**Background**

A hobby brand sells small aircraft through a large retail chain and renews that contract every year. For next season it needs a foldable camera quadcopter drone for beginners, to fly indoors and outdoors in light wind. Each renewal brings new wishes for the video and the obstacle sensing, so either must be able to change while the airframe stays as it is. The brand supplies the 2.4 GHz remote.

The maker is a moulder of small plastic parts with its own assembly hall. Its tools fill walls down to about 0.7 mm in easy-flowing plastics and 0.9 mm in stiffer ones. The final assembly line has no soldering stations.

**Goals**

- Live video to a phone, with a view that the pilot can move in flight from straight ahead to straight down.
- Hands-off hover over a patterned floor.
- Obstacle sensing ahead, behind and on both sides.
- A nose that can be told from the tail at dusk.
- Opening and folding by hand, with nothing separate to lock before flight.
- A battery that is changed without tools, cannot go in the wrong way round, and charges from a micro-USB B lead while a spare one flies.
- Propellers that the owner can replace with one small screwdriver.

**Constraints**

- Volume: 200,000 a year.
- Flying mass: 100 g.
- Supply: 3.7 V, about 15 W in hover, for 0.13 h (just under 8 minutes).
- Full-throttle lift: at least 1.2 times the flying weight at half charge.
- In flight, propeller sweep included: within 310 × 310 mm.
- Folded, propellers on: within 170 × 170 × 75 mm.
- Handling: 10 N at any rotor, in any direction, breaks nothing.
- A fall of 1 m onto a hard floor leaves it able to fly.

# The design

## What 15 W can lift

The pieces sized below add up to 114 g, so each rotor must hold 28.5 g, or 0.28 N. A 125 mm propeller has a disc of 0.0123 m². The ideal power is 0.28^1.5 / √(2 × 1.2 × 0.0123) = 0.86 W. A small moulded blade needs about twice that. I estimate 3.0 mN·m at 5,200 rpm, still to be tested.

The other load cases are 10 N by hand at a rotor and the 1 m fall, which brings 0.114 × 9.81 × 1 = 1.1 J.

## Four choices that fix the layout

| Choice | Taken | Alternative | Why it loses |
|---|---|---|---|
| Drive | Brushed motor, 6:1 gears, 125 mm propeller | Direct drive | 3.0 mN·m would need 3.0 / 0.65 + 0.15 = 4.8 A; the motor's limit is 2 A. A 65 mm propeller fits the motor but needs 125 / 65 = 1.9 times the power |
| Fold | At the ends of fixed stubs | At the body's sides | Arms of about 52 and 60 mm, hinged only about 85 mm apart, would have to pass each other, with all pods at one height |
| Obstacle sensing | Turret, beams at 57 mm | Emitters in the body's sides | From 35 mm or lower, sideways beams would spread into the front blades, 40 to 50 mm up, and echo |
| Camera tilt | Axis through the sensor | Axis at the housing's back | The snout would reach 13.6 mm down from an axis only 11.8 mm above the ground |

The rotors stand at x ±77 in front and ±75 behind, at y ±69.5. Neighbouring discs clear by 139 − 125 = 14 mm. The craft stands on its pods, with the belly 4.65 mm up.

## Getting 3 mN·m out of an 8.5 mm motor

The motor gives 0.65 mN·m an ampere, less 0.15 A for idling. Through 6:1 at 90% that is 4.7 mN·m at the rated 1.5 A and 6.5 at 2 A. Hover takes 1 A, or 63% of rated torque. The motor loses about 0.8 W, so louvres and floor slots in the foot pass air along the can.

A nine-tooth pinion comes fitted to the motor and drives a 54-tooth acetal gear, 9.45 mm away. The gear's spigot drives the propeller through two flats, so the 1.5 mm shaft carries no propeller torque. If both hands of propeller fitted every spigot, the owner could mix them up; the craft could then flip at take-off and its turning blades cut someone. So the flats are opposite each other for one hand and face 120° apart for the other. However it is turned, a wrong spigot is at least 0.3 mm too big for the socket. The propeller then stands 2.85 mm too high, where its screw is too short to bite. The shaft runs in two flanged bronze bushes. An E-clip under the lower one takes the lift, with 0.3 mm of end play.

## Arms that fold toward each other

The arms are 30 and 41 mm from pivot to rotor and swing 120°. Folded, the rotors on one side stand 34 mm apart and the nearest screw lugs clear by just under 3 mm.

Each arm is a channel 10 mm wide and 5.5 mm deep, with 1.1 mm walls and a section modulus of 15 mm³. Lifting a rear rotor with 10 N gives 10 × 35.5 / 15 = 24 MPa. The hub turns on a hollow post of the lower shell, whose root sees 10 × 41 / 15 = 27 MPa even without its support at the top. A screw up through the post ties the shells together.

An open acetal ring straddles the hub, and its two opposite teeth drop into V notches. Because they press from both sides, play on the post doesn't unload them. I estimate 45 mN·m to release, or 1.1 N at a rear rotor. The rotor's reaction is 6.5 mN·m at most. The ends of the slot in the stub are the stops. Six notches serve both ways of folding, so one arm shape fits left and right.

## Cameras and the changeable electronics

The nose camera sits in a small housing on two trunnions. Its weight asks for less than 1.2 g × 9.81 × 6 mm = 0.07 mN·m. The servo is rated at 5, which leaves the rest for the flat cable. A second camera looks down for position hold, and a barometer on the flight board gives the height.

Video has its own board, with one four-way lead to the flight board. The turret snaps in and connects through a four-pin header. Three white lamps light the nose.

## A battery that goes in only one way

The 600 mAh cell sits in a case with its own charger, so a spare charges on its own. The pack slides in from the tail. Guides centre it within 0.1 mm a side before the contact blades meet. A pinch at its two latch arms frees it. Lugs on the lid strike kerbs in the bay if the pack is upside down; back to front, its finger lips strike the latches' catches.

## Pieces, materials and processes

| Pieces | Material | Process | What it asks of the shape |
|---|---|---|---|
| Upper and lower shell | ABS, 0.9 mm | Injection moulding | Parting at the seam, 3° on outer walls |
| Arms | ABS, 1.1 mm | Injection moulding | Channel open downward |
| Battery case and lid, button | ABS | Injection moulding | Latch arms drawn along the case's depth |
| Belly cover, feet, pod caps, turret, camera housing | PP, 0.72 to 0.85 mm | Injection moulding | Openings that reach a rim; slides only for the turret's windows |
| Propellers, two hands | PP | Injection moulding | Twist without undercut |
| Eye lenses, light bar | PC | Injection moulding | Gates on hidden edges |
| Gears for the two hands of propeller, detent rings | Acetal | Injection moulding | Gear gated on its spigot's end |
| Rotor shafts | Stainless steel 420 | Cut and headed from wire, rolled, hardened, ground | Nearly one diameter, with a groove |
| Four circuit boards | FR4 | Etched, placed, reflowed | Flat outlines |
| Two pads | Foam | Die cutting | Flat outlines |

PP goes where it is stiff enough, because it is lighter than ABS and can be moulded thinner.

Bought parts are the motors with pinions, bushes, E-clips, servo, cameras, cell, connectors, switch, sensors, aerials, lamps and 31 tapping screws.

## Leads and plugs

Motor leads run up beside the can, along the arm's channel and round the pivot, then through a slack loop to a two-way plug. Lamps, servo, video and turret also plug in. The supply uses a keyed two-way plug. All motors at 2 A with the electronics on would put 8.7 A through the blade contacts, which are rated at 8. So the controller holds the four motors under 7 A together, which makes 7 + 0.7 = 7.7 A in all. Full throttle at half charge takes only about 4 × 1.3 = 5.2 A of that 7, so the cap costs no lift. The cell's leads are soldered to the charge board before the pack reaches the line. Each radio has a 31 mm whip, a quarter wave at 2.4 GHz.

## Order of assembly, and service

1. Press the bushes into the arm and the shaft into its gear, a white one for a motor with red and blue leads and a black one for white and black leads; add the clip and motor; close the pod with three screws.
2. Fit the downward camera, battery contact, video board and tilt unit into the belly cover.
3. Lower the lower shell onto it; add lamps, flight board, arms and detent rings.
4. Plug in the leads, close the upper shell and drive eight screws from below.
5. Screw on the propellers, snap in the turret and slide in the battery.

One screw changes a propeller. An arm comes out, with its plug, once the upper shell is off.

## Check against the brief

| Target | Verdict |
|---|---|
| 100 g | Missed: 114 g, with walls near the moulding limit. Before release the brand must accept 114 g, which the hover, flight time and lift sums here already carry; leaving out the turret (about 4.5 g) and the cameras, tilt unit and video board (about 5.5 g) would still not reach 100 g |
| 15 W in hover | To be tested; the motors need 2.6 V, so about 0.8 duty, and the electronics up to 0.7 A: (4 × 1 A × 0.8 + 0.7 A) × 3.7 V = 14.4 W |
| 0.13 h | To be tested; 0.6 Ah / 3.9 A = 0.15 h, which leaves about 0.02 h in reserve if the cell is emptied; it must give 3.9 × 0.13 = 0.51 Ah before the low-cell landing |
| Lift 1.2 times weight at half charge | To be tested; estimate 155 / 114 = 1.36 |
| 310 × 310 mm in flight | Met: 279 × 264 |
| 170 × 170 × 75 mm folded | Met: 149 × 152 × 64, blades laid 22° off the body's length |
| 10 N at a rotor | To be tested: an upward pull brings 24 and 27 MPa to arm and post, against about 40 for ABS, but the post's sharp root and the 0.9 mm floor round it aren't counted. Twisting isn't worked out, and a push against the open stop puts over 50 N on its buttress. All these must be worked out first, and thickened where they fail. A sideways pull at the hub's top puts 10 × 26.6 / 0.31 = 860 MPa in the shaft, so it must be fully hardened |
| 1 m fall | To be tested |
| Outdoors in light wind | Not shown; drag must be worked out against the spare lift, then flown |
| View from ahead to down | Met: 90° of tilt, though looking ahead the front blades sweep the picture's upper corners; the brand has yet to accept this or ask for a narrower lens |
| Hands-off hover, obstacle sensing | To be tested; the side beams pass only about 7 mm above the front blades, so the turret's windows must be narrowed if these echo |
| Live video; nose visible at dusk | To be tested |
| Fold by hand, no separate lock | Met in layout; detent force to be tested |
| Battery change, orientation and separate charging | Met in layout; latch force to be tested |
| Propeller change with one screwdriver | Met: one cross-slot screw each; how many changes its acetal thread lasts is to be tested |
| Video and sensing change alone | Met, if new boards keep the mounts and plugs, and the video board still runs the downward camera |
| No soldering on the line | Met, with boards supplied ready soldered, and motors, lamps, cell and contacts with their leads on |
| 200,000 a year | Not shown: moulding suits it, but pod caps alone come to 800,000, so cavities and cycle times must be worked out |

A weak spot remains:

- Neighbouring blades must be turned aside by hand while the arms fold. This stays open: the brand must agree to it, or the pivots must move.

design.py (build123d, millimetres) builds the pieces and their assembly, and ends with product, the parts list, where each made piece names the folder of its shop programs. Its other words: bodies: what moves as one, the first standing still; joins: how the copies of a body hold; joints: a tree, each at 0 in the pose drawn; holds_by: the pair that keeps a setting, or hand, or load; flexible: thin and springy; stops: copies that meet at the end of a range; couples: gears, screws, belts and cables; cables: drawn only; order: each copy with the way it comes from, and how far; show: about six seconds of the product at work; bends: pressed aside as the other moves; yearly: how many are made in a year; spec: the ratings, loads, sizes and flows of such a product; drives: what moves each axis; tools: tool points with their payload; balances: it walks, flies, swims or balances. Part 1 of 3:

FILE: design.py
import functools
import math

from build123d import *

# The nose points to -y. Left and right are the pilot's: left is +x.

WALL, STOUT_WALL = 0.9, 1.1  # ABS: shells; arms
THIN_WALL, THIN_FLAT = 0.72, 0.75  # PP: curved walls; flat ones
DRAFT = 3  # outer walls of the body, degrees
SEAM = 24.3  # upper shell on lower shell
TRAY_Z = 16.4  # lower shell on belly cover
FLOOR = TRAY_Z + WALL
BELLY_Z, BELLY_WALL, BELLY_DRAFT, BELLY_EDGE, BELLY_END, BELLY_EAR = 4.65, 0.8, 5, 1.8, 42.7, 1
BELLY_FLOOR = BELLY_Z + 0.85

# Tapping screws: thread, pilot hole, clearance hole, room for the head
SMALL, SMALL_PILOT, SMALL_CLEAR, SMALL_HEAD = 1.4, 1.05, 1.55, 3.1
LARGE, LARGE_PILOT, LARGE_CLEAR, LARGE_HEAD = 1.7, 1.3, 1.85, 3.6
SMALL_BOSS, LARGE_BOSS = 3.0, 3.5

# The body in plan, left half from nose to tail: x, y, corner radius
PLAN = [(0, -77.5, 60), (16, -75, 12), (26.5, -64, 12), (28.5, -45, 60), (28.5, -23, 4), (21.5, -15, 6), (21.5, 10, 80), (18, 53, 6), (12.5, 57.5, 6)]
# The back, a row a section: y, crown, then x and z of the bonnet's crease, the valley beside it, the cheek and its edge
BACK = [
    (-79, 32.5, 12.5, 32, 13.5, 30.5, 19, 29, 25, 26),
    (-72, 35, 12.5, 34, 14, 32.5, 20.5, 31, 27, 27),
    (-62, 37.5, 13, 36.5, 14.5, 35, 22, 33, 29.5, 29),
    (-48, 39.5, 14, 38.5, 15.5, 36.5, 23, 35, 30.5, 31.5),
    (-34, 40.5, 15.5, 39, 17, 36.5, 23.5, 35.5, 30.5, 33),
    (-24, 40.5, 16.5, 38.5, 18.5, 36.5, 24, 35, 30.5, 32.5),
    (-12, 40, 16.5, 38, 18, 36, 21, 32.5, 24, 27.5),
    (0, 39.5, 15, 38, 17.5, 36, 20.5, 32, 23, 26.5),
    (25, 38.5, 14, 37, 16.5, 35.5, 19.5, 31.5, 22, 26.5),
    (48, 37.5, 13, 36, 15.5, 34.5, 18, 31.5, 20.5, 26.5),
    (59, 35.5, 12.5, 34.5, 15, 33, 17.5, 30, 20, 26)]
EYE = [(16, -68, 1), (23, -61, 8), (25, -50, 25), (25, -40.5, 1), (18, -46, 6), (16.5, -56, 30)]
EYE_PROUD, EYE_LAP = 0.2, 0.8
BROW, BROW_PROUD = [(14.4, -72, 0.6), (24.8, -62.2, 9), (26.6, -52, 12), (25.4, -45, 0.4), (20, -56, 2), (15.4, -66, 2)], 0.5  # the ridge under each eye
BAR_HALF, BAR_HIGH, BAR_EAR = 14, 3, 2  # light bar in the nose
CHIN_Y, CHIN_SLOPE = -68.5, 35
SEAM_RIBS = [(28.5, -35), (21.5, -3), (18.5, 48)]  # where the wall stands at the seam
BODY_SCREWS = [(29.8, -46), (21.5, 36)]
BELLY_PEG, BELLY_PEG_TIP, BELLY_RIB = (25.6, -30), 23, 1
TRAY_WINDOWS = [(7.8, -67.6, -45), (22, -56, -45), (24.5, -50.5, -37.2), (23.5, -32.9, -21), (19.2, -26, -3.5), (10, 1.5, 20), (12, 14.5, 53)]  # half width, from, to
BELLY_PLAN = [(7.2, -51, 0.6), (7.2, -68.3, 2.6), (23.2, -68.3, 3.4), (28.1, -45, 30), (28.1, -23.2, 3.6), (21.1, -15.2, 6.4), (21.1, -3, 4),
              (16.2, 3, 3), (16.2, 32, 3), (19.3, 36.5, 3), (19.3, 55, 3)]  # a channel for the battery behind the waist, which widens for its latches
BAY_WINDOW = (11, 3, 38)  # half width, from, to
INTAKE = (12, 19, 11.5)  # air inlet in each cheek: from, to, sill
BELLY_VENTS = [((15.1,), -58, 13), ((2, 6, 14.4, 18.4, 22.4), -37, 22), ((2.9, 6.8, 14.4), -10, 11)]  # a row each: places across, middle, length
VENT_W = 2.8

# Arms, left side: rotor's place, heading, pivot to rotor, way of folding; the fixed stub in plan about the pivot, and the slope of its top
FOLD = 120
STUB_TOP, STUB_EDGE = 30.3, 1.5
FRONT = dict(rotor=(77, -69.5), angle=-25, length=30, way=1, slope=1,
             stub=[(-31, -16, 2), (-2, -10.5, 20), (5.5, -9, 3), (9.5, -5.5, 3), (9.5, 5.5, 3), (5.5, 8.5, 3), (-17.5, 9, 12), (-35, 15, 2)])
REAR = dict(rotor=(75, 69.5), angle=32, length=41, way=-1, slope=5,
            stub=[(-43, -16, 2), (-34.5, -16, 2), (-29, -9.5, 12), (10, -9, 3), (10, 5.5, 3), (5, 8.5, 3), (-32, 10, 2)])
POST_D, POST_PLAY, POST_TOP, POST_WEB = 5.6, 0.2, 28.1, 23.3  # pivot post
HUB_D, KNUCKLE_D = 8.8, 12.6
STOP_X, STOP_CHEEK, STOP_TONGUE = 5.4, (4.7, 14), 2  # along the arm: buttress of the open stop, cheek of the folded one
# The detent is an open ring whose legs straddle the hub with two opposite teeth, so that the post's play takes nothing from their preload.
# The arm leaves its place at about 45 mN m
DETENT_R, DETENT_T, DETENT_H, DETENT_END, DETENT_ROOT_R = 5.4, 1.6, 3.8, 1.3, 1.5  # the legs end so far past the pivot, and are rounded into the eye
DETENT_PIN_X, DETENT_PIN_D, DETENT_PIN_TOP, DETENT_EYE = -10.2, 2, 29.2, 2.15
TOOTH_TIP, NOTCH_DEEP, DETENT_PRELOAD = 0.5, 0.35, 0.2  # the flanks stand at 45 degrees
ARM_TOP, BEAM_Z, BEAM_W = 24, 18.5, 10
DECK_Z = ARM_TOP - STOUT_WALL
POD_SEAM, POD_R, BULGE_X, BULGE_R = 21, 12.5, -10.5, 7
POD_DRAFT, BULGE_DRAFT, FOOT_EDGE, POD_WALL = 3, 1.5, 2.2, 0.95
CAP_SHOULDER, CAP_TOP, BULGE_SHOULDER, BULGE_TOP = 30.2, 32.4, 29.3, 30.2
LUG_R, LUG_ANGLE = 14.2, 143
LUGS = [(LUG_R * math.cos(math.radians(angle)), LUG_R * math.sin(math.radians(angle))) for angle in (0, LUG_ANGLE, -LUG_ANGLE)]
LUG_D, CAP_LUG, FOOT_LUG = 3.8, 1, 4.6
LOUVRE_W, LOUVRE_TOP, LOUVRE_ANGLE = 2.3, 15, 20  # air slots beside the motor, under the arm
LEAD_GAP_X, LEAD_GAP_Z, LEAD_LOOP = 5.2, 20.6, 8.5  # where the leads leave the arm, and the height of their slack loop

# Rotor drive: 8520 coreless motor, one spur stage
MODULE, PINION_TEETH, GEAR_TEETH, SHIFT, BACKLASH = 0.3, 9, 54, 0.4, 0.08
RATIO = GEAR_TEETH / PINION_TEETH
MOTOR_X = -MODULE * (PINION_TEETH + GEAR_TEETH) / 2
MOTOR_D, MOTOR_L, MOTOR_SHAFT, MOTOR_TAIL = 8.5, 20, 1, 1.1
SOCKET_Z, STEADY_TOP, STEADY_PLAY = 15, 6, 0.08  # the motor's socket in the arm; the ribs round its tail in the foot
PINION_Z, PINION_L = 24.4, 3.5
GEAR_Z, GEAR_FACE, GEAR_WEB = 25.2, 1.6, 0.8
SHAFT_D, SHAFT_L, SHAFT_TOP, JOURNAL_D, GROUND_L, KNURL_L = 1.5, 22, 35, 1.46, 12, 8
BUSH_D, BUSH_L, BUSH_FLANGE_D, BUSH_FLANGE, BUSH_SEAT = 3, 2.1, 4, 0.4, 2.3
END_PLAY, CRUSH, BUSH_CRUSH = 0.3, 0.09, 0.04  # of the shaft; the grip on motor and servo shaft; on the bushes, which their flanges hold endwise
CLIP_D, CLIP_T, CLIP_MOUTH, GROOVE_D, GROOVE_W = 2.9, 0.3, 1.01, 1.2, 0.34  # DIN 6799, size 1.2
CLIP_Z = SOCKET_Z - BUSH_FLANGE - END_PLAY - CLIP_T
SPIGOT_D, SPIGOT_TOP, FLATS, FLATS_L = 4, 42, 3, 3
FLATS_A, FLATS_B = 90, 60  # the two flats face so far to either side of +x: neither hand's propeller goes onto the other's spigot

# Propeller. Blade rows: radius, height of its back at each of BLADE_ACROSS, thickness
PROP_R, PROP_HUB_D, PROP_Z, PROP_TOP, PROP_WEB, PROP_WELL = 62.5, 6.8, 33, 51, 1.4, 3.9
RELIEF_W, RELIEF_DEEP = 1.4, 0.6  # in the roof of its socket
BLADE_PLAN = [(0.5, -2.2, 0.3), (15, -12, 1.5), (PROP_R, -5.6, 2.5), (PROP_R, 5.1, 2.5), (0.5, 3.2, 0.3)]
BLADE_ACROSS = (-13.5, -4, 6.5)
BLADE = [(0, 40.6, 47.6, 50.7, 1.3), (16, 40.3, 47.4, 51, 1.05), (32, 42.1, 47.8, 50.4, 0.85), (48, 42.7, 47.6, 49.4, 0.78), (64, 42.8, 47.1, 48.5, 0.74)]

# Obstacle turret
TURRET_Y, NECK_W, NECK_L, NECK_WALL = -26, 26, 32.5, 0.8
WELL_Z, HEAD_Z, TURRET_TOP, TURRET_FLAT, TURRET_CHAMFER, TURRET_EDGE = 36, 47, 62, 8, 40, 0.8
HEAD_PLAN = [(11, -14, 3), (15, 0, 25), (11, 15, 3)]
BEAM_HEIGHT, WINDOW_D, EMITTER_R = 57, 2.6, 6.3
RECEIVER_LEGS = 4.3  # lift its dome over the turret's top, where it sees all round
BAFFLE_D = 4  # bore of the tube that screens the receiver from the emitters
TURRET_SCREWS = [(6, 7), (-6, -7)]
TURRET_BOARD, TURRET_BOARD_Z = (20, 23), 54
HEADER_Y, PLINTH_TOP, HEADER_PITCH = 3.2, 44, 2
BRIDGE, HOOK_W, HOOK_T, HOOK_BARB, HOOK_TIP, HOOK_RIB = 3.2, 6, 1.2, 0.6, 33.3, 2.5  # half width of the plinth's bridge, and the hooks that clasp it
STRIP, HEADER_TIP = (8.4, 2.4, 4.3), 39.8  # 4-way socket strip, 2.0 mm pitch

# Boards and their sockets
BOARD_T, BOARD_HOLE = 0.8, 1.6
FLIGHT_BOARD, FLIGHT_Y, FLIGHT_Z = (30, 52), -12, 21
FLIGHT_SCREWS, FLIGHT_PEGS = [(12.3, -23.3), (-12.3, 23.3)], [(-12.3, -23.3), (12.3, 23.3)]
MOTOR_SOCKETS = [(12, -15.8), (-12, -15.8), (12, 15.8), (-12, 15.8)]
SIGNAL_SOCKETS = dict(servo=(4.8, -23.4), video=(4.4, -18.8), turret=(-4.4, -18.8))
LAMP_SOCKET, SUPPLY_SOCKET, PLUG_BEAM_Y = (-4.4, -23.4), (6.4, 4.4), -34.2
BAROMETER_AT, BAROMETER, BAROMETER_PAD = (-6.3, 20.5), (2.5, 2, 1), (5, 5, 3)
VIDEO_BOARD, VIDEO_Y, VIDEO_Z = (25, 33), -29.5, 12
VIDEO_SCREWS, VIDEO_RESTS, VIDEO_SOCKET = [(10.2, 14.2), (-10.2, -14.2)], [(-10.2, 14.2), (10.2, -6)], (10.2, -12.6)
CAMERA_SOCKET, FLOW_SOCKET = (0, -14, 0), (0, 13.2, 180)
WIDE_FLAT, NARROW_FLAT = dict(ways=24, pitch=0.5), dict(ways=8, pitch=0.5)
AERIAL_L, AERIAL_RISE, AERIAL_D, AERIAL_HOLE = 31, 2.5, 0.8, 0.7  # a quarter wave at 2.44 GHz, which points away from its board
FLIGHT_AERIAL, VIDEO_AERIAL = (-0.9, 24.6, 90), (-11, -5, -110)  # x, y, heading
PH = dict(ways=2, pitch=2, pin=0.5, hole=0.75, size=(5.9, 4.5, 6), tip=5, plug=8)  # JST PH
PICO = dict(ways=4, pitch=1.25, pin=0.32, hole=0.5, size=(6.75, 3.2, 4.2), tip=3.2, plug=5.7)  # Molex PicoBlade
PICO6 = dict(PICO, ways=6, size=(9.25, 3.2, 4.2))
BT2 = dict(ways=2, pitch=2.6, pin=1, hole=1.25, size=(6.2, 3.8, 5.5), tip=4.5, plug=7.5)  # BT2.0
BUTTON_Y, BUTTON_D, BUTTON_TOP, BUTTON_FLANGE, BUTTON_PLAY, BUTTON_TRAVEL = -4.5, 6, 39.8, 37.3, 0.3, 0.25  # with play, so that the shell never holds the switch down
SWITCH_W, SWITCH_H, PLUNGER_H, PLUNGER_D, BUTTON_GRIP = 4.5, 3, 9, 2.3, 4  # the button is pressed so far onto the plunger
LAMPS, LAMP_Z = [(0, -66.9), (18, -57), (-18, -57)], 25.8

# Cameras and tilt servo
TILT_Y, TILT_Z, TILT = -62, 11.8, 90  # the axis runs through the sensor: at no angle does the snout stand below the belly
CAMERA_HALF, TRUNNION_D, TRUNNION_L = 7, 4.6, 2
CAMERA_PLAN = [(-4, -5.4, 2), (7.8, -5.4, 4.5), (7.8, 5.4, 4.5), (-4, 5.4, 2)]
CAMERA_SCREW, SNOUT_D, SNOUT_Y = 5, 8, -5.8
SENSOR_W, SENSOR_T, LENS_D, LENS_L, SENSOR_Y = 8, 3, 5.5, 4.2, -1.3
SLIT_DROP, SLIT_W, FLAT_LOOP = 3.2, 6.2, 21.5  # the flat cable leaves at the back, under the axis, and rises to a loop of slack
DOWN_Y, DOWN_Z = -20, 8.9
SERVO_X, SERVO, SERVO_NOSE, SERVO_SHAFT, SERVO_FLAT = 9.2, (11.8, 13.5, 6.2), 3.1, 2.4, 0.8

# Battery
PACK_W, PACK_Y0, PACK_Y1, PACK_Z0, PACK_Z1, PACK_LID = 27.2, 1.5, 58, 5.6, 16.1, 1
PACK_RIM = PACK_Z1 - PACK_LID
CELL, CELL_Y, CELL_PAD = (25, 42, 7.5), 13, (16, 30, 1.6)
PACK_SOCKET, PACK_STOP_X, PACK_STOP_Z = (7.4, 6, 4), 10.5, 7
CONTACT_Z, CONTACT_Y, CONTACT_PLATE = PACK_RIM - PACK_SOCKET[2] / 2, -1, (12, 1.5)
FORK_X, FORK_W, FORK_T, FORK_TIP, FORK_PLAY, FORK_FLARE = 4.2, 1.8, 1.3, 13.9, 0.1, 8  # the lower shell's forks over the contact's plate; their flare in degrees
BLADE_PITCH, BLADE_T, BLADE_H, BLADE_L, BLADE_MOUTH = 3.5, 0.5, 2, 4.5, 0.6
# A latch arm on each side: the pinch that grips the pack also frees it, with about 4 N a side
LATCH_X, LATCH_T, LATCH_H, LATCH_TIP, LATCH_PLAY, BARB_H = 16.5, 1.3, 6.5, 38.4, 0.3, 0.95
LIP_X, GRIPS = 18.2, (45.5, 48, 50.5)  # the lip that the fingers pull by, and the ribs that they press
CATCH_T, GUIDE_Y, GUIDE_PLAY = 1, 8.5, 0.1  # the bay's catches; its guides, which centre the pack before the blades meet it
KEY_HALF, KERB_TOP = 14.8, 8.2  # the lid's key lugs pass over the bay's kerbs, and strike them if the pack is upside down
CHARGE_BOARD, CHARGE_Y, CHARGE_Z = (24.8, 9), 7.1, PACK_RIM - PACK_SOCKET[2] - BOARD_T
USB, USB_MOUTH, USB_X, USB_LEGS = (7.5, 5, 2.45), (6.9, 1.85), 7.7, [(5.2, -2.9), (10.2, -2.9)]  # micro-USB B receptacle
PACK_PINS, CELL_PINS, CHARGE_LAMP = [(BLADE_PITCH / 2, -0.8), (-BLADE_PITCH / 2, -0.8)], [(2.3, 2.6), (-2.3, 2.6), (0, 3.1)], (-8, 2.6)  # on the charge board
PACK_HOLE, SMALL_HOLE = 1.2, 0.8


def lean(height, draft):
    return abs(height) * math.tan(math.radians(draft))


def mirrored(points):
    return [(side * x, y) for x, y in points for side in (1, -1)]


def both_sides(half):
    return half + [(-x, y, r) for x, y, r in half[::-1] if x]


def oblong(x0, x1, y0, y1, r):
    return [(x0, y0, r), (x1, y0, r), (x1, y1, r), (x0, y1, r)]


def outline(corners, z=0.0, inset=0.0):
    """The face through corners (x, y, radius), listed counter-clockwise, moved in by inset."""
    arcs = []
    for k, (x, y, r) in enumerate(corners):
        here = Vector(x, y, z)
        come = (here - Vector(*corners[k - 1][:2], z)).normalized()
        go = (Vector(*corners[(k + 1) % len(corners)][:2], z) - here).normalized()
        hand = math.copysign(1, come.cross(go).Z)
        left_in, left_out = Vector(-come.Y, come.X), Vector(-go.Y, go.X)
        mitre = (left_in + left_out) / (1 + come.dot(go))
        r = max(r - hand * inset, 0.2)
        centre = here + mitre * (inset + hand * r)
        arcs.append([centre - way * (hand * r) for way in (left_in, mitre.normalized(), left_out)])
    edges = []
    for k, arc in enumerate(arcs):
        edges += [Edge.make_three_point_arc(*arc), Edge.make_line(arc[2], arcs[(k + 1) % len(arcs)][0])]
    return Face(Wire(edges))


def drawn(face, z0, z1, draft):
    """A face that lies at z0, drawn up or down to z1 and leaning in by the draft."""
    rise = Vector(0, 0, abs(z1 - z0))
    solid = Solid.extrude_taper(face, rise, draft) if draft else Solid.extrude(face, rise)
    return solid if z1 > z0 else solid.mirror(Plane.XY.offset(z0))


def prism(corners, z0, z1, draft=0.0, inset=0.0):
    return drawn(outline(corners, z0, inset), z0, z1, draft)


def rib(x0, x1, y0, y1, root, tip, draft=0.6):
    """A rib, pad or pocket: its sizes hold at the tip, and it grows toward the root."""
    grown = 2 * lean(tip - root, draft)
    return drawn(Face.make_rect(abs(x1 - x0) + grown, abs(y1 - y0) + grown, Plane(((x0 + x1) / 2, (y0 + y1) / 2, root))), root, tip, draft)


def cone(x, y, d0, z0, d1, z1):
    base = Plane((x, y, z0), x_dir=(0, 1, 0), z_dir=(0, 0, z1 - z0))
    return Solid.make_cylinder(d0 / 2, abs(z1 - z0), base) if d0 == d1 else Solid.make_cone(d0 / 2, d1 / 2, abs(z1 - z0), base)


def peg(x, y, d, root, tip, draft=0.6):
    """A boss, pin or cored hole: d holds at the tip, and it grows toward the root."""
    return cone(x, y, d + 2 * lean(tip - root, draft), root, d, tip)


def mouth(x, y, d, z, way, size=0.3):
    """The lead-in of a hole that opens at z and runs that way."""
    return cone(x, y, d + 2 * size + 0.2, z - way * 0.1, d - 0.2, z + way * (size + 0.1))


def pilot(x, y, d, z, end):
    return [peg(x, y, d, z, end), mouth(x, y, d, z, math.copysign(1, end - z), 0.2)]


def between(rows, at):
    """The row at that place, on curves through the given rows that never overshoot them."""
    k = max(i for i in range(len(rows) - 1) if i == 0 or rows[i][0] <= at)
    rate = lambda i: [(b - a) / (rows[i + 1][0] - rows[i][0]) for a, b in zip(rows[i], rows[i + 1])]
    slope = lambda i: [2 * p * q / (p + q) if p * q > 0 else 0 for p, q in zip(rate(max(i - 1, 0)), rate(min(i, len(rows) - 2)))]
    step = rows[k + 1][0] - rows[k][0]
    t = (at - rows[k][0]) / step
    return [(1 + 2 * t) * (1 - t) ** 2 * a + t * (1 - t) ** 2 * step * p + t * t * (3 - 2 * t) * b + t * t * (t - 1) * step * q
            for a, b, p, q in zip(rows[k], rows[k + 1], slope(k), slope(k + 1))]


def back_section(y, inset):
    _, crown, *sizes = between(BACK, y)
    line = [Vector(0, y, crown)] + [Vector(x, y, z) for x, z in zip(sizes[::2], sizes[1::2])]
    steep = math.hypot(1, between(BACK, y + 0.5)[1] - between(BACK, y - 0.5)[1])
    inward = [Vector((b - a).Z, 0, -(b - a).X).normalized() for a, b in zip(line, line[1:])]
    moves = [Vector(0, 0, -1)] + [(a + b) / (1 + a.dot(b)) for a, b in zip(inward, inward[1:])] + inward[-1:]
    top, crease, valley, cheek, edge = [p + move * (inset * steep) for p, move in zip(line, moves)]
    foot = Vector(edge.X + 4, y, BELLY_Z)
    other = lambda p: Vector(-p.X, p.Y, p.Z)
    return Wire([Edge.make_three_point_arc(other(crease), top, crease), Edge.make_line(crease, valley), Edge.make_three_point_arc(valley, cheek, edge),
                 Edge.make_line(edge, foot), Edge.make_line(foot, other(foot)), Edge.make_line(other(foot), other(edge)),
                 Edge.make_three_point_arc(other(edge), other(cheek), other(valley)), Edge.make_line(other(valley), other(crease))])


@functools.cache
def back(inset):
    """All that lies under the sculpted back, or that far inside it."""
    first, last, count = BACK[0][0], BACK[-1][0], 24
    return Solid.make_loft([back_section(first + (last - first) * k / (count - 1), inset) for k in range(count)])


def pivot(arm, side=1):
    """An arm's frame: at its pivot, with x toward its rotor."""
    heading = math.radians(arm["angle"])
    x, y = arm["rotor"][0] - arm["length"] * math.cos(heading), arm["rotor"][1] - arm["length"] * math.sin(heading)
    return Location((side * x, y, 0), (0, 0, 90 - side * (90 - arm["angle"])))


def at_pivots(feature):
    """What feature(arm) gives, at all four pivots."""
    left = [solid.moved(pivot(arm)) for arm in (FRONT, REAR) for solid in feature(arm)]
    return left + [solid.mirror(Plane.YZ) for solid in left]


# ---- Body ----

def stub_top(arm, inset, z0):
    with BuildPart() as stub:
        add(prism(arm["stub"], z0, STUB_TOP + 5, DRAFT, inset - lean(SEAM - z0, DRAFT)))
        split(bisect_by=Plane((0, 0, STUB_TOP - inset), z_dir=(lean(1, arm["slope"]), 0, 1)), keep=Keep.BOTTOM)
        fillet(stub.faces().sort_by(Axis.Z)[-1].edges(), STUB_EDGE - inset)
    return stub.solids()


@functools.cache
def upper_body(inset=0.0, z0=SEAM):
    """The upper shell as a solid, or what lies that far inside it."""
    with BuildPart() as body:
        add(prism(both_sides(PLAN), z0, HEAD_Z, DRAFT, inset - lean(SEAM - z0, DRAFT)))
        add(back(inset), mode=Mode.INTERSECT)
        add(at_pivots(lambda arm: stub_top(arm, inset, z0)))
    return body.part


def oval(z, inset=0.0, y=0.0):
    """A section of the turret's neck, which has its full size at the head and narrows downward."""
    return outline(oblong(-NECK_W / 2, NECK_W / 2, y - NECK_L / 2, y + NECK_L / 2, NECK_W / 2 - 0.2), z, inset + lean(HEAD_Z - z, 1))


def neck(z0, z1, inset=0.0, y=0.0):
    return drawn(oval(z1, inset, y), z1, z0, 1)


def plinth(grown, root, tip):
    """The turret socket's pocket, or its walls."""
    y = TURRET_Y + HEADER_Y
    return rib(-STRIP[0] / 2 - grown, STRIP[0] / 2 + grown, y - STRIP[1] / 2 - grown, y + STRIP[1] / 2 + grown, root, tip)


def bar_notch():
    return rib(-BAR_HALF, BAR_HALF, PLAN[0][1] - 2, PLAN[1][1] + 3, SEAM - 1, SEAM + BAR_HIGH, 0)


def make_upper_shell():
    top = HEAD_Z - 2
    with BuildPart() as inner:
        # Bosses for the pivot posts and the detent pins, with ribs that keep arm and detent ring down
        add(at_pivots(lambda arm: [peg(0, 0, LARGE_BOSS, top, POST_WEB), peg(DETENT_PIN_X, 0, DETENT_PIN_D + 0.2 + 2 * WALL, top, POST_TOP + 0.2)]))
        add(at_pivots(lambda arm: [rib(DETENT_PIN_X, 10, -WALL / 2, WALL / 2, top, POST_TOP + 0.2, 0),
                                   rib(-WALL / 2, WALL / 2, -10, 10, top, POST_TOP + 0.2, 0)]))
        # Long bosses for the body screws, and ribs that line up the seam
        add([peg(x, y, LARGE_BOSS, top, FLOOR) for x, y in mirrored(BODY_SCREWS)])
        for x, y in mirrored(SEAM_RIBS):
            inward = -math.copysign(1, x)
            add([rib(x + inward * 2.4, x, y - WALL / 2, y + WALL / 2, top, SEAM + 0.1), rib(x + inward * 2.4, x + inward * 1.2, y - WALL / 2, y + WALL / 2, top, SEAM - 1.2)])
        # Wall of the turret's well, and the button's guide
        add(neck(WELL_Z - WALL, top, -WALL - 0.1, TURRET_Y))
        add(peg(0, BUTTON_Y, BUTTON_D + 0.2 + 2 * WALL + 0.6, top, BUTTON_FLANGE + BUTTON_PLAY))
        add(upper_body(WALL / 2, TRAY_Z), mode=Mode.INTERSECT)
    with BuildPart() as brow:
        add(prism(BROW, SEAM, top))
        add(back(-BROW_PROUD), mode=Mode.INTERSECT)
        add(back(WALL / 2), mode=Mode.SUBTRACT)
    with BuildPart() as shell:
        add(upper_body())
        add(upper_body(WALL, SEAM - 1), mode=Mode.SUBTRACT)
        add(inner.part)
        add([brow.part, brow.part.mirror(Plane.YZ)])
        # Well, with a ledge for the turret's neck and a bridge with a plinth for its socket
        add([neck(WELL_Z, top, -0.1, TURRET_Y), neck(WELL_Z - 2, WELL_Z + 1, 1.8, TURRET_Y)], mode=Mode.SUBTRACT)
        add(rib(1 - NECK_W / 2, NECK_W / 2 - 1, TURRET_Y + HEADER_Y - BRIDGE, TURRET_Y + HEADER_Y + BRIDGE, WELL_Z - WALL, WELL_Z, 0))
        add(plinth(WALL, WELL_Z - WALL / 2, PLINTH_TOP))
        add(plinth(0.03, WELL_Z - 2, PLINTH_TOP - WALL), mode=Mode.SUBTRACT)
        add(plinth(-0.6, PLINTH_TOP - 2, PLINTH_TOP + 1), mode=Mode.SUBTRACT)
        # Windows of the eyes, light bar and button
        eye = prism(EYE, SEAM, top)
        add([eye, eye.mirror(Plane.YZ), bar_notch(), peg(0, BUTTON_Y, BUTTON_D + 0.25, BUTTON_FLANGE - 1, top, 0)], mode=Mode.SUBTRACT)
        add(mouth(0, BUTTON_Y, BUTTON_D + 0.25, BUTTON_FLANGE + BUTTON_PLAY, 1), mode=Mode.SUBTRACT)
        # Pilot holes, and the detent pins' sockets
        add(at_pivots(lambda arm: [*pilot(0, 0, LARGE_PILOT, POST_WEB, STUB_TOP - WALL - 0.1), peg(DETENT_PIN_X, 0, DETENT_PIN_D + 0.15, POST_TOP, DETENT_PIN_TOP + 0.3)]), mode=Mode.SUBTRACT)
        add([hole for x, y in mirrored(BODY_SCREWS) for hole in pilot(x, y, LARGE_PILOT, FLOOR, FLOOR + 6)], mode=Mode.SUBTRACT)
    return shell.part


def eye_hollow(wall):
    return prism(EYE, SEAM, HEAD_Z, inset=wall) & back(wall - EYE_PROUD)


def make_left_eye_lens():
    with BuildPart() as rebate:
        add(prism(EYE, SEAM, HEAD_Z, inset=-2 * EYE_LAP))
        add([prism(EYE, SEAM - 1, HEAD_Z + 1, inset=0.1), back(WALL + 0.02)], mode=Mode.SUBTRACT)
    with BuildPart() as lens:
        add(prism(EYE, SEAM + 1, HEAD_Z - 1, inset=-EYE_LAP))
        add(back(-EYE_PROUD), mode=Mode.INTERSECT)
        add([back(WALL + 1), eye_hollow(1.2)], mode=Mode.SUBTRACT)
        # Flange that is cemented under the shell
        add(rebate.part, mode=Mode.SUBTRACT)
    return lens.part


def make_right_eye_lens():
    with BuildPart() as lens:
        add(make_left_eye_lens().mirror(Plane.YZ))
    return lens.part


def make_light_bar():
    nose, y0, y1, top = both_sides(PLAN), PLAN[0][1] - 2, PLAN[1][1] + 8, SEAM + BAR_HIGH
    with BuildPart() as ears:
        add(prism(nose, SEAM, top, inset=WALL + 0.2))
        add(rib(-BAR_HALF - BAR_EAR, BAR_HALF + BAR_EAR, y0, y1, SEAM, top, 0), mode=Mode.INTERSECT)
    with BuildPart() as bar:
        add(prism(nose, SEAM, top, inset=0.3))
        add(rib(-BAR_HALF + 0.1, BAR_HALF - 0.1, y0, y1, SEAM, top, 0), mode=Mode.INTERSECT)
        add(ears.part)
        add(prism(nose, SEAM - 1, top + 1, inset=2 * WALL + 0.3), mode=Mode.SUBTRACT)
    return bar.part


@functools.cache
def tray_body(inset=0.0, z1=SEAM):
    """The lower shell as a solid, or what lies that far inside it."""
    wider = inset - lean(z1 - SEAM, DRAFT)
    chin = Plane((0, CHIN_Y, TRAY_Z), z_dir=(0, lean(1, CHIN_SLOPE), 1)).offset(inset)
    with BuildPart() as body:
        add(prism(both_sides(PLAN), z1, TRAY_Z + inset, DRAFT, wider))
        split(bisect_by=chin, keep=Keep.TOP)
        add(at_pivots(lambda arm: [prism(arm["stub"], z1, TRAY_Z + inset, DRAFT, wider)]))
    return body.part


def arm_slot(arm):
    """What the arm sweeps between its two stops."""
    half, reach, way = BEAM_W / 2 + 0.03, 17, arm["way"]
    turned = lambda x, y, angle: Vector(x, way * y, FLOOR).rotate(Axis.Z, way * angle)
    corners = [turned(0, -half, 0), turned(reach, -half, 0), turned(reach + 4, 0, FOLD / 2), turned(reach, half, FOLD), turned(0, half, FOLD)]
    return [drawn(Face(Wire.make_polygon([p + Vector(0, 0, SEAM + 1 - FLOOR) for p in corners[::way]])), SEAM + 1, FLOOR, 0)]


def stop_buttresses(arm):
    """Back the slot's two ends, on which the arm stops. One leans on the upper shell's corner by a tongue, the other on the detent's pin."""
    side, root, tip, way = BEAM_W / 2 + 0.1, FLOOR - 0.3, ARM_TOP - 0.2, arm["way"]
    inside = prism(arm["stub"], SEAM, TRAY_Z, DRAFT, WALL / 2)
    corner = rib(STOP_X, 2 * STOP_X, -way * side, -way * 2 * side, root, tip)
    cheek = rib(*STOP_CHEEK, way * side, way * (side + STOUT_WALL), root, tip).rotate(Axis.Z, way * FOLD)
    tongue = rib(STOP_X + 0.1, 2 * STOP_X, -way * (side + 0.1), -way * 2 * side, tip - 1, SEAM + STOP_TONGUE) & prism(arm["stub"], tip - 1, STUB_TOP, 2 * DRAFT, WALL - 0.08)
    web = rib(0, 3.2, -WALL / 2, WALL / 2, root, tip).moved(Location((DETENT_PIN_X, 0, 0), (0, 0, way * (FOLD - 90))))
    return [corner & inside, cheek & inside, tongue, web]


def detent_pin(arm):
    root, shoulder, tip = FLOOR - 0.3, ARM_TOP + 0.1, DETENT_PIN_TOP - 0.6
    gusset = rib(-6.5, 0, -WALL / 2, WALL / 2, root, shoulder - 0.5).split(Plane((0, 0, ARM_TOP), z_dir=(1, 0, -1)))
    return [peg(DETENT_PIN_X, 0, 3, root, shoulder), peg(DETENT_PIN_X, 0, DETENT_PIN_D, shoulder, tip), cone(DETENT_PIN_X, 0, DETENT_PIN_D, tip, DETENT_PIN_D - 0.7, DETENT_PIN_TOP),
            *[gusset.moved(Location((DETENT_PIN_X, 0, 0), (0, 0, angle))) for angle in (0, 90 * arm["way"])]]


def make_lower_shell():
    board = lambda spots: [(x, y + FLIGHT_Y) for x, y in spots]
    with BuildPart() as shell:
        add(tray_body())
        add(tray_body(WALL, SEAM + 1), mode=Mode.SUBTRACT)
        add(at_pivots(arm_slot), mode=Mode.SUBTRACT)
        add(at_pivots(stop_buttresses))
        # Windows in the floor
        for half, y0, y1 in TRAY_WINDOWS:
            add(prism(oblong(-half, half, y0, y1, 2), TRAY_Z - 1, FLOOR + 0.5), mode=Mode.SUBTRACT)
        # Hollow pivot posts, each on a raised thrust face
        add(at_pivots(lambda arm: [peg(0, 0, POST_D - 0.1, FLOOR - 0.3, POST_TOP - 0.3), cone(0, 0, POST_D - 0.1, POST_TOP - 0.3, POST_D - 0.5, POST_TOP),
                                   peg(0, 0, HUB_D, FLOOR - 0.3, FLOOR + 0.2, 0)]))
        add(at_pivots(lambda arm: [peg(0, 0, LARGE_HEAD, TRAY_Z - 1, POST_WEB - 1), peg(0, 0, LARGE_BOSS + 0.15, POST_TOP + 1, POST_WEB),
                                   peg(0, 0, LARGE_CLEAR, POST_WEB - 2, POST_WEB + 1, 0)]), mode=Mode.SUBTRACT)
        # The detent rings' pins, each with two gussets
        add(at_pivots(detent_pin))
        # Cups for the upper shell's bosses, and holes for the belly cover's pegs
        for x, y in mirrored(BODY_SCREWS):
            add(peg(x, y, LARGE_BOSS + 0.2 + 2 * WALL, FLOOR - 0.3, FLOOR + 1))
            add([cone(x, y, LARGE_BOSS + 0.1, FLOOR, LARGE_BOSS + 0.5, FLOOR + 1.5), peg(x, y, LARGE_CLEAR, TRAY_Z - 1, FLOOR + 1, 0)], mode=Mode.SUBTRACT)
        add([peg(x, y, 1.6, TRAY_Z - 1, FLOOR + 0.5, 0) for x, y in mirrored([BELLY_PEG])], mode=Mode.SUBTRACT)
        # The flight board's four feet, a beam that takes the finger's force under its switch, and one under its plugs
        add(rib(-BODY_SCREWS[0][0] - 4, BODY_SCREWS[0][0] + 4, PLUG_BEAM_Y, PLUG_BEAM_Y + WALL, FLOOR - 0.3, FLIGHT_Z - 0.6) & tray_body(WALL / 2, SEAM + 0.5))
        add(rib(-FLIGHT_BOARD[0] / 2, FLIGHT_BOARD[0] / 2, BUTTON_Y + 1.2, BUTTON_Y + 1.2 + WALL, FLOOR - 0.3, FLIGHT_Z - 0.1))
        add([peg(x, y, SMALL_BOSS + 0.2, FLOOR - 0.3, FLIGHT_Z) for x, y in board(FLIGHT_SCREWS + FLIGHT_PEGS)])
        add([cone(x, y, BOARD_HOLE - 0.1, FLIGHT_Z, BOARD_HOLE - 0.4, FLIGHT_Z + 1.6) for x, y in board(FLIGHT_PEGS)])
        add([hole for x, y in board(FLIGHT_SCREWS) for hole in pilot(x, y, SMALL_PILOT, FLIGHT_Z, TRAY_Z - 0.5)], mode=Mode.SUBTRACT)
        # Saddles of the three lamps
        for x, y in LAMPS:
            add(rib(x - 2.5, x + 2.5, y - 2.4, y - 1.1, FLOOR - 0.3, LAMP_Z) & tray_body(WALL / 2, LAMP_Z + 1))
            add(Solid.make_cylinder(1.53, 4, Plane((x, y, LAMP_Z + 0.05), z_dir=(0, -1, 0))), mode=Mode.SUBTRACT)
        # End stops of the battery
        add([rib(x - 1.5, x + 1.5, PACK_Y0 - 1.7, PACK_Y0 - 0.1, TRAY_Z + 0.3, PACK_STOP_Z) for x in (-PACK_STOP_X, PACK_STOP_X)])
        # Two forks that hold the top of the battery contact while the pack is pushed on and pulled off
        slot, end = CONTACT_PLATE[1] / 2 + FORK_PLAY, FORK_X + FORK_W
        add([rib(side * FORK_X, side * end, CONTACT_Y - slot - FORK_T, CONTACT_Y + slot + FORK_T, TRAY_Z + 0.3, FORK_TIP) for side in (1, -1)])
        add(rib(-end - 1, end + 1, CONTACT_Y - slot, CONTACT_Y + slot, FORK_TIP - 1, TRAY_Z, FORK_FLARE), mode=Mode.SUBTRACT)
        # Tabs that shut the trunnion's notch and hold the servo down
        add(rib(-SERVO_X + 0.3, -SERVO_X + 0.3 + WALL, TILT_Y - 2, TILT_Y + 2, TRAY_Z + 0.3, TILT_Z + TRUNNION_D / 2 + 0.1))
        for x in (SERVO_X + 2, SERVO_X + SERVO[0] - 3):
            add(rib(x, x + WALL, TILT_Y - 2, TILT_Y + 5.8, TRAY_Z + 0.3, TILT_Z + SERVO[2] / 2))
    return shell.part


@functools.cache
def belly_body(inset=0.0, z1=TRAY_Z):
    """The belly cover as a solid, or what lies that far inside it."""
    with BuildPart() as body:
        add(prism(both_sides(BELLY_PLAN), z1, BELLY_Z + inset * (BELLY_FLOOR - BELLY_Z) / BELLY_WALL, BELLY_DRAFT, inset - lean(z1 - TRAY_Z, BELLY_DRAFT)))
        fillet(body.faces().sort_by(Axis.Z)[0].edges(), BELLY_EDGE - inset)
    return body.part


def belly_notches():
    """The trunnions' seats and the air inlets: all open toward the rim."""
    r = TRUNNION_D / 2 + 0.12
    seat = prism(oblong(TILT_Y - r, TILT_Y + r, TILT_Z - r, TRAY_Z + 4, r - 0.01), -SERVO_X, SERVO_X).moved(Plane.YZ.location)
    flare = rib(-SERVO_X, SERVO_X, TILT_Y - r - 0.01, TILT_Y + r + 0.01, TRAY_Z + 1, TILT_Z, 2)
    inlets = [rib(side * INTAKE[0], side * INTAKE[1], CHIN_Y - 1, CHIN_Y + 2.6, TRAY_Z + 1, INTAKE[2], 8) for side in (1, -1)]
    return [seat, flare, *inlets]


def bay_fittings():
    """On the left side of the bay: the tapered guide, the kerb, and the catch for the pack's latch."""
    root, side, wall = BELLY_FLOOR - 0.3, PACK_W / 2 + GUIDE_PLAY, BELLY_PLAN[7][0]
    guide = prism([(side - 0.1, GUIDE_Y, 0.3), (wall + 1, GUIDE_Y, 0.3), (wall + 1, GUIDE_Y + 6, 0.3), (side - 0.1, GUIDE_Y + 1, 1)], root, PACK_RIM - 0.4, 0.6)
    kerb = rib(side, side + 1, BELLY_PLAN[8][1] + 4, BELLY_END + 1, root, KERB_TOP)
    catch = rib(LATCH_X + 0.15, LIP_X + 2, BELLY_END - CATCH_T, BELLY_END + 1, root, PACK_RIM)
    return [solid & belly_body(BELLY_WALL / 2, TRAY_Z + 0.5) for solid in (guide, kerb, catch)]


def make_belly_cover():
    root, wall = BELLY_FLOOR - 0.3, BELLY_WALL
    servo_y0, servo_z = TILT_Y - SERVO_NOSE, TILT_Z - SERVO[2] / 2
    with BuildPart() as cover:
        # Ears for the body screws
        with BuildSketch(Plane.XY.offset(TRAY_Z)):
            with Locations(*[(x - math.copysign(4, x), y) for x, y in mirrored(BODY_SCREWS)]):
                SlotCenterToCenter(8, 4.6)
        extrude(amount=-BELLY_EAR)
        add(belly_body())
        add(belly_body(wall, TRAY_Z + 1), mode=Mode.SUBTRACT)
        fittings = bay_fittings()
        add(fittings + [solid.mirror(Plane.YZ) for solid in fittings])
        split(bisect_by=Plane.XZ.offset(-BELLY_END), keep=Keep.TOP)
        add([peg(x, y, LARGE_CLEAR + 0.25, TRAY_Z - 2, TRAY_Z + 1, 0) for x, y in mirrored(BODY_SCREWS)], mode=Mode.SUBTRACT)
        add(belly_notches(), mode=Mode.SUBTRACT)
        # Pegs that locate it on the lower shell
        for x, y in mirrored([BELLY_PEG]):
            add([rib(x - math.copysign(1, x), x + math.copysign(3, x), y - 0.8, y + 0.8, root, TRAY_Z) & belly_body(wall / 2, TRAY_Z + 0.5), cone(x, y, 1.5, TRAY_Z, 1.1, BELLY_PEG_TIP)])
        # Battery bay: a window in its floor, and at its end two posts that stop the battery and hold the contact
        add(prism(oblong(-BAY_WINDOW[0], *BAY_WINDOW, 3), BELLY_Z - 1, BELLY_FLOOR + 0.5), mode=Mode.SUBTRACT)
        for side in (1, -1):
            add(rib(side * (CONTACT_PLATE[0] / 2 - 1.3), side * (CONTACT_PLATE[0] / 2 + 1), CONTACT_Y - CONTACT_PLATE[1] / 2 - wall - 0.15, PACK_Y0 - 0.15, root, CONTACT_Z))
        add(rib(-CONTACT_PLATE[0] / 2 - 0.05, CONTACT_PLATE[0] / 2 + 0.05, CONTACT_Y - CONTACT_PLATE[1] / 2 - 0.05, CONTACT_Y + CONTACT_PLATE[1] / 2 + 0.05, TRAY_Z, BELLY_FLOOR), mode=Mode.SUBTRACT)
        # Seat of the downward camera, and the video board's bosses
        add(peg(0, DOWN_Y, LENS_D + 0.2 + 2 * wall, root, DOWN_Z))
        add([rib(x, x + math.copysign(BELLY_RIB, x), DOWN_Y - 2, DOWN_Y + 2, root, VIDEO_Z) for x in (-SENSOR_W / 2 - 0.1, SENSOR_W / 2 + 0.1)])
        add([rib(-SENSOR_W / 2 - 0.5, SENSOR_W / 2 + 0.5, DOWN_Y - 2, DOWN_Y + 2, root, DOWN_Z - 0.5)])
        add(peg(0, DOWN_Y, LENS_D + 0.15, DOWN_Z + 0.5, BELLY_Z - 0.5), mode=Mode.SUBTRACT)
        for x, y in VIDEO_SCREWS:
            add(peg(x, y + VIDEO_Y, SMALL_BOSS, root, VIDEO_Z))
            add(pilot(x, y + VIDEO_Y, SMALL_PILOT, VIDEO_Z, BELLY_FLOOR + 1), mode=Mode.SUBTRACT)
        add([peg(x, y + VIDEO_Y, 1.6, root, VIDEO_Z) for x, y in VIDEO_RESTS])
        # Cradle of the servo
        for x in (SERVO_X + 2, SERVO_X + SERVO[0] - 3):
            add(rib(x, x + BELLY_RIB, servo_y0 - 1.3, servo_y0 + SERVO[1] + 1.3, root, TILT_Z))
        add(rib(SERVO_X + SERVO[0] + 0.1, SERVO_X + SERVO[0] + 0.1 + BELLY_RIB, TILT_Y + 4, TILT_Y + 8, root, TILT_Z))
        add(rib(SERVO_X + 1, SERVO_X + SERVO[0] - 1, servo_y0 - 0.02, servo_y0 + SERVO[1] + 0.02, TILT_Z + 1, servo_z), mode=Mode.SUBTRACT)
        # Air outlets
        with BuildSketch(Plane.XY.offset(BELLY_Z)):
            for across, y, length in BELLY_VENTS:
                with Locations(*mirrored([(x, y) for x in across])):
                    SlotOverall(length, VENT_W, rotation=90)
        extrude(amount=BELLY_FLOOR - BELLY_Z, mode=Mode.SUBTRACT)
    return cover.part


def make_power_button():
    """A key cap, pressed onto the switch's plunger before the shell is closed over its flange."""
    seat, under = FLIGHT_Z + BOARD_T + PLUNGER_H, BUTTON_FLANGE - WALL
    with BuildPart() as button:
        add(peg(0, 0, BUTTON_D, BUTTON_FLANGE, BUTTON_TOP, 0))
        fillet(button.faces().sort_by(Axis.Z)[-1].edges(), 0.5)
        add([peg(0, 0, BUTTON_D + 1.6, BUTTON_FLANGE, under, 0), peg(0, 0, PLUNGER_D + 2 * WALL, under, seat - BUTTON_GRIP)])
        add([peg(0, 0, PLUNGER_D - 0.03, seat - BUTTON_GRIP, seat, 0), mouth(0, 0, PLUNGER_D, seat - BUTTON_GRIP, 1, 0.2), peg(0, 0, PLUNGER_D - 0.7, seat - 1, BUTTON_TOP - 1)], mode=Mode.SUBTRACT)
    return button.part


# ---- Arms and pods ----

def pod_room(x, z0, z1, inset=0.0, draft=0.0):
    return [peg(x, 0, 2 * (POD_R - inset), z0, z1, draft), peg(x + BULGE_X, 0, 2 * (BULGE_R - inset), z0, z1, draft)]


def lugs(x, z0, z1, draft=0.0):
    """The three screw lugs round a pod."""
    solids = []
    for u, v in LUGS:
        lug = prism(oblong(-LUG_D, LUG_D / 2, -LUG_D / 2, LUG_D / 2, LUG_D / 2 - 0.05), z0, z1, draft)
        solids.append(lug.moved(Location((x + u, v, 0), (0, 0, math.degrees(math.atan2(v, (u - BULGE_X / 2) / 2))))))
    return solids


def beam(length, z0, z1, inset=0.0):
    return drawn(Face.make_rect(length + BULGE_X, BEAM_W - 2 * inset, Plane(((length + BULGE_X) / 2, 0, z0))), z0, z1, 0.6)

def make_arm(length):
    motor, hub_z = length + MOTOR_X, FLOOR + 0.2
    with BuildPart() as arm:
        # Channel, knuckle and the ring of the pod. The channel's flanges run on at full depth into the motor's socket
        add(beam(length, DECK_Z, ARM_TOP))
        fillet(arm.faces().sort_by(Axis.Z)[-1].edges().filter_by(Axis.X), 0.6)
        add([*pod_room(length, POD_SEAM, ARM_TOP), *lugs(length, POD_SEAM, ARM_TOP), peg(0, 0, KNUCKLE_D, DECK_Z, ARM_TOP, 0)])
        add(pod_room(length, BEAM_Z - 1, DECK_Z, POD_WALL, 1), mode=Mode.SUBTRACT)
        add(beam(length, DECK_Z, BEAM_Z))
        add(beam(length, BEAM_Z - 0.1, DECK_Z, STOUT_WALL), mode=Mode.SUBTRACT)
        add(rib(-1, LEAD_GAP_X, -BEAM_W, BEAM_W, BEAM_Z - 1, LEAD_GAP_Z), mode=Mode.SUBTRACT)
        # Diagonal ribs against twisting, in the channel above the leads
        first, last = LEAD_GAP_X + 0.3, length + BULGE_X - BULGE_R + 0.6
        bays = round((last - first) / BEAM_W)
        bay, across = (last - first) / bays, BEAM_W - STOUT_WALL
        brace = rib(-math.hypot(bay, across) / 2 + 0.3, math.hypot(bay, across) / 2 - 0.3, -STOUT_WALL / 2, STOUT_WALL / 2, DECK_Z + 0.3, LEAD_GAP_Z, 0)
        add([brace.moved(Location((first + (k + 0.5) * bay, 0, 0), (0, 0, (-1) ** k * math.degrees(math.atan2(across, bay))))) for k in range(bays)])
        add(rib(0, first, -across / 2, across / 2, DECK_Z + 0.3, LEAD_GAP_Z, 0))
        # Hub, with a pair of V notches for open and for folded either way, and a lead-in for the detent's teeth
        add([peg(0, 0, HUB_D, DECK_Z + 0.3, hub_z), peg(0, 0, HUB_D, ARM_TOP, POST_TOP - 0.7), cone(0, 0, HUB_D, POST_TOP - 0.7, HUB_D - 1.3, POST_TOP)])
        add([peg(0, 0, POST_D + POST_PLAY - 0.1, hub_z - 0.1, POST_TOP + 0.1), mouth(0, 0, POST_D + POST_PLAY + 0.1, hub_z, 1, 0.2)], mode=Mode.SUBTRACT)
        with BuildSketch(Plane.XY.offset(ARM_TOP)):
            land = TOOTH_TIP / 2 - 0.1
            with PolarLocations(HUB_D / 2 - NOTCH_DEEP - 0.1, 2 * 360 // FOLD, 90):
                Polygon((0, -land), (1, -land - 1), (1, land + 1), (0, land), align=None)
        extrude(amount=POST_TOP - ARM_TOP, taper=-0.6, mode=Mode.SUBTRACT)
        # Motor socket for an 8.5 x 20 can, with four straight crush ribs and cooling gaps
        add([peg(motor, 0, MOTOR_D + 0.6 + 2 * WALL, DECK_Z + 0.3, SOCKET_Z), rib(motor - 2, motor + 1, -BULGE_R + 0.5, BULGE_R - 0.5, DECK_Z + 0.3, POD_SEAM + 0.1, 1),
             peg(length, 0, BUSH_D + 0.25 + 2 * WALL, DECK_Z + 0.3, SOCKET_Z), rib(motor, length, -WALL / 2, WALL / 2, DECK_Z + 0.3, SOCKET_Z + 0.5)])
        add(peg(motor, 0, MOTOR_D + 0.45, SOCKET_Z - 0.1, DECK_Z), mode=Mode.SUBTRACT)
        with Locations((motor, 0)):
            with PolarLocations(MOTOR_D / 2 + 0.15, 4, 45):
                add(rib(-0.35, 0.35, -0.5, 0.5, DECK_Z + 0.3, SOCKET_Z))
        add([peg(motor, 0, MOTOR_D - CRUSH, SOCKET_Z - 0.1, DECK_Z, 0), mouth(motor, 0, MOTOR_D, SOCKET_Z, 1), peg(motor, 0, 5, DECK_Z - 1, ARM_TOP + 1, 0)], mode=Mode.SUBTRACT)
        # A seat with four crush ribs for a bush in each end of the tube, and air holes in the deck
        add(peg(length, 0, SHAFT_D + 0.9, SOCKET_Z, ARM_TOP, 1), mode=Mode.SUBTRACT)
        for z, way in ((SOCKET_Z, 1), (ARM_TOP, -1)):
            add(peg(length, 0, BUSH_D + 0.25, z - way, z + way * BUSH_SEAT, 0), mode=Mode.SUBTRACT)
            with Locations((length, 0)):
                with PolarLocations(BUSH_D / 2, 4, 45):
                    add(rib(-0.2, 0.3, -0.4, 0.4, z, z + way * BUSH_SEAT, 0))
            add([peg(length, 0, BUSH_D - BUSH_CRUSH, z - way, z + way * BUSH_SEAT, 0), mouth(length, 0, BUSH_D, z, way, 0.15)], mode=Mode.SUBTRACT)
        with BuildSketch(Plane.XY.offset(DECK_Z)):
            with Locations((length, 0)):
                with PolarLocations(7, 4, -96, 256):
                    Circle(3.1)
        extrude(amount=STOUT_WALL, mode=Mode.SUBTRACT)
        # Tongues that locate the cap and the foot
        for angle in (0, 64, -64):
            tongue = Location((length, 0, 0), (0, 0, angle))
            add([rib(POD_R - WALL - 1.1, POD_R - WALL - 0.1, -1.5, 1.5, ARM_TOP - 0.3, ARM_TOP + 0.8, 0).moved(tongue),
                 rib(POD_R - WALL - 1.1, POD_R - THIN_WALL - 0.15, -WALL / 2, WALL / 2, DECK_Z + 0.3, POD_SEAM - 0.9, 0).moved(tongue),
                 rib(POD_R - WALL - 1.1, POD_R - WALL / 2, -WALL / 2, WALL / 2, DECK_Z + 0.3, POD_SEAM, 0).moved(tongue)])
        add([peg(length + u, v, SMALL_CLEAR, POD_SEAM - 1, ARM_TOP + 1, 0) for u, v in LUGS], mode=Mode.SUBTRACT)
    return arm.part


def make_front_arm():
    return make_arm(FRONT["length"])


def make_rear_arm():
    return make_arm(REAR["length"])


def cups(x, inset, z1=POD_SEAM):
    """The foot's two round cups as solids, or what lies that far inside them."""
    solids = []
    floor = inset * THIN_FLAT / THIN_WALL
    for u, r, draft in ((0, POD_R, POD_DRAFT), (BULGE_X, BULGE_R, BULGE_DRAFT)):
        cup = cone(x + u, 0, 2 * (r - inset - lean(POD_SEAM - floor, draft)), floor, 2 * (r - inset + lean(z1 - POD_SEAM, draft)), z1)
        solids.append(cup.fillet(FOOT_EDGE - inset, cup.faces().sort_by(Axis.Z)[0].edges()))
    return solids


def beam_notch(length):
    return rib(length + BULGE_X - BULGE_R - 1, length + BULGE_X, -BEAM_W / 2 - 0.1, BEAM_W / 2 + 0.1, POD_SEAM + 1, BEAM_Z, 0)


def louvres(length):
    slot = rib(-BULGE_R - 1, -BULGE_R / 2 - 0.3, -LOUVRE_W / 2, LOUVRE_W / 2, -1, LOUVRE_TOP)
    return [slot.moved(Location((length + BULGE_X, 0, 0), (0, 0, angle))) for angle in (LOUVRE_ANGLE, -LOUVRE_ANGLE)]


def make_foot(length):
    inner = MOTOR_D / 2 + STEADY_PLAY
    steady = rib(inner, inner + 2, -THIN_FLAT / 2, THIN_FLAT / 2, THIN_FLAT / 2, STEADY_TOP).split(Plane((inner + 0.5, 0, STEADY_TOP), z_dir=(2, 0, -1)))
    with BuildPart() as foot:
        add(cups(length, 0))
        add(lugs(length, POD_SEAM, POD_SEAM - FOOT_LUG, 1))
        # Cover under the arm's channel
        add(prism(oblong(LEAD_GAP_X + 0.5, length + BULGE_X, -BEAM_W / 2, BEAM_W / 2, 1), BEAM_Z, BEAM_Z - THIN_FLAT))
        add([*cups(length, THIN_WALL, POD_SEAM + 1), beam_notch(length)], mode=Mode.SUBTRACT)
        # Pad under the motor and four ribs round its tail, which keep it in mesh without the socket's grip
        add(rib(length + MOTOR_X - 0.5, length + MOTOR_X + 0.5, -2, 2, THIN_FLAT / 2, DECK_Z - MOTOR_L - MOTOR_TAIL - 0.1))
        for angle in (60, 125, -60, -125):
            add(steady.moved(Location((length + MOTOR_X, 0, 0), (0, 0, angle))) & (Part() + cups(length, THIN_WALL / 2)))
        # Air comes in at the louvres, passes the can and leaves through the floor
        add(louvres(length), mode=Mode.SUBTRACT)
        with BuildSketch():
            with Locations((length + 0.8, 0)):
                with GridLocations(3.5, 1, 4, 1):
                    SlotOverall(13, 2.5, rotation=90)
        extrude(amount=THIN_FLAT, mode=Mode.SUBTRACT)
        add([hole for u, v in LUGS for hole in pilot(length + u, v, SMALL_PILOT, POD_SEAM, POD_SEAM - FOOT_LUG - 0.1)], mode=Mode.SUBTRACT)
    return foot.part


def make_front_foot():
    return make_foot(FRONT["length"])


def make_rear_foot():
    return make_foot(REAR["length"])


def domes(inset, z0=ARM_TOP):
    """The cap's dome and the hump over the pinion as solids, or what lies that far inside them."""
    solids = []
    for u, r, shoulder, top, edge in ((0, POD_R, CAP_SHOULDER, CAP_TOP, 2.6), (BULGE_X, BULGE_R, BULGE_SHOULDER, BULGE_TOP, 1.8)):
        with BuildPart() as dome:
            with BuildSketch(Plane.XZ) as half:
                rim = r - inset - 0.1
                Polygon((0, z0), (rim + lean(ARM_TOP - z0, 2), z0), (rim - lean(shoulder - inset - ARM_TOP, 2), shoulder - inset), (1.5, top - inset), (0, top - inset), align=None)
                fillet(half.vertices().filter_by_position(Axis.Y, z0 + 1, top).sort_by(Axis.X)[-1], edge - inset)
            revolve(axis=Axis.Z)
        solids.append(dome.part.moved(Location((u, 0, 0), (0, 0, 0 if u == 0 else 180))))
    return solids


def make_pod_cap():
    with BuildPart() as cap:
        add([*domes(0), *lugs(0, ARM_TOP, ARM_TOP + CAP_LUG)])
        add(domes(THIN_WALL, ARM_TOP - 1), mode=Mode.SUBTRACT)
        with Locations((0, 0, CAP_TOP)):
            Hole(SPIGOT_D / 2 + 0.7)
        add([peg(u, v, SMALL_CLEAR, ARM_TOP - 1, ARM_TOP + CAP_LUG + 0.1, 0) for u, v in LUGS], mode=Mode.SUBTRACT)
    return cap.part


def make_detent_ring():
    """Drawn free: each tooth reaches into the hub by the preload."""
    tip, inner, straight = HUB_D / 2 - NOTCH_DEEP - DETENT_PRELOAD, DETENT_R - DETENT_T / 2, -DETENT_PIN_X - DETENT_R
    base = TOOTH_TIP / 2 + inner - tip
    with BuildPart() as ring:
        with BuildSketch() as plan:
            SlotCenterToCenter(2 * straight, 2 * DETENT_R + DETENT_T)
            SlotCenterToCenter(2 * straight, 2 * DETENT_R - DETENT_T, mode=Mode.SUBTRACT)
            split(bisect_by=Plane.YZ.offset(DETENT_END), keep=Keep.BOTTOM)
            with Locations((DETENT_PIN_X, 0)):
                Circle(DETENT_EYE / 2 + 0.9)
                fillet([corner for corner in plan.vertices() if DETENT_EYE / 2 < abs(corner.Y) < inner / 2], DETENT_ROOT_R)
                Circle(DETENT_EYE / 2, mode=Mode.SUBTRACT)
            with PolarLocations(tip, 2, 90):
                Polygon((0, -TOOTH_TIP / 2), (inner - tip, -base), (inner - tip, base), (0, TOOTH_TIP / 2), align=None)
        extrude(amount=DETENT_H)
    return ring.part


# ---- Rotor drive ----

def teeth(count, shift, thinned):
    """An involute wheel of 20 degrees, with a tooth on +x."""
    pitch = MODULE * count / 2
    base, tip, root = pitch * math.cos(math.radians(20)), pitch + MODULE * (1 + shift), pitch - MODULE * (1.25 - shift)
    involute = lambda r: math.tan(math.acos(min(base / r, 1))) - math.acos(min(base / r, 1))
    half = lambda r: (MODULE * (math.pi / 2 + 2 * shift * lean(1, 20)) - thinned) / (2 * pitch) + involute(pitch) - involute(r)
    spot = lambda r, angle: Vector(r * math.cos(angle), r * math.sin(angle))
    low, edges = max(base, root), []
    for k in range(count):
        middle, step = 2 * math.pi * k / count, 2 * math.pi / count
        up, down = ([spot(r, middle + hand * half(r)) for r in (low, (low + tip) / 2, tip)] for hand in (-1, 1))
        edges += [Edge.make_three_point_arc(*up), Edge.make_line(up[2], down[2]), Edge.make_three_point_arc(*down[::-1])]
        gap = [down[0], spot(root, middle + half(low)), spot(root, middle + step - half(low)), spot(low, middle + step - half(low))]
        edges += [Edge.make_line(a, b) for a, b in zip(gap, gap[1:]) if (a - b).length > 1e-6]
    return Face(Wire(edges))


def spigot(facing, play=0.0, z0=GEAR_Z):
    """The gear's spigot with its two driving flats; with play, the socket that takes it."""
    with BuildPart() as solid:
        add(peg(0, 0, SPIGOT_D + play, z0, SPIGOT_TOP))
        add([rib((FLATS + play) / 2, SPIGOT_D, -SPIGOT_D, SPIGOT_D, SPIGOT_TOP + 1, SPIGOT_TOP - FLATS_L + play, 0).rotate(Axis.Z, side * facing) for side in (1, -1)], mode=Mode.SUBTRACT)
    return solid.part
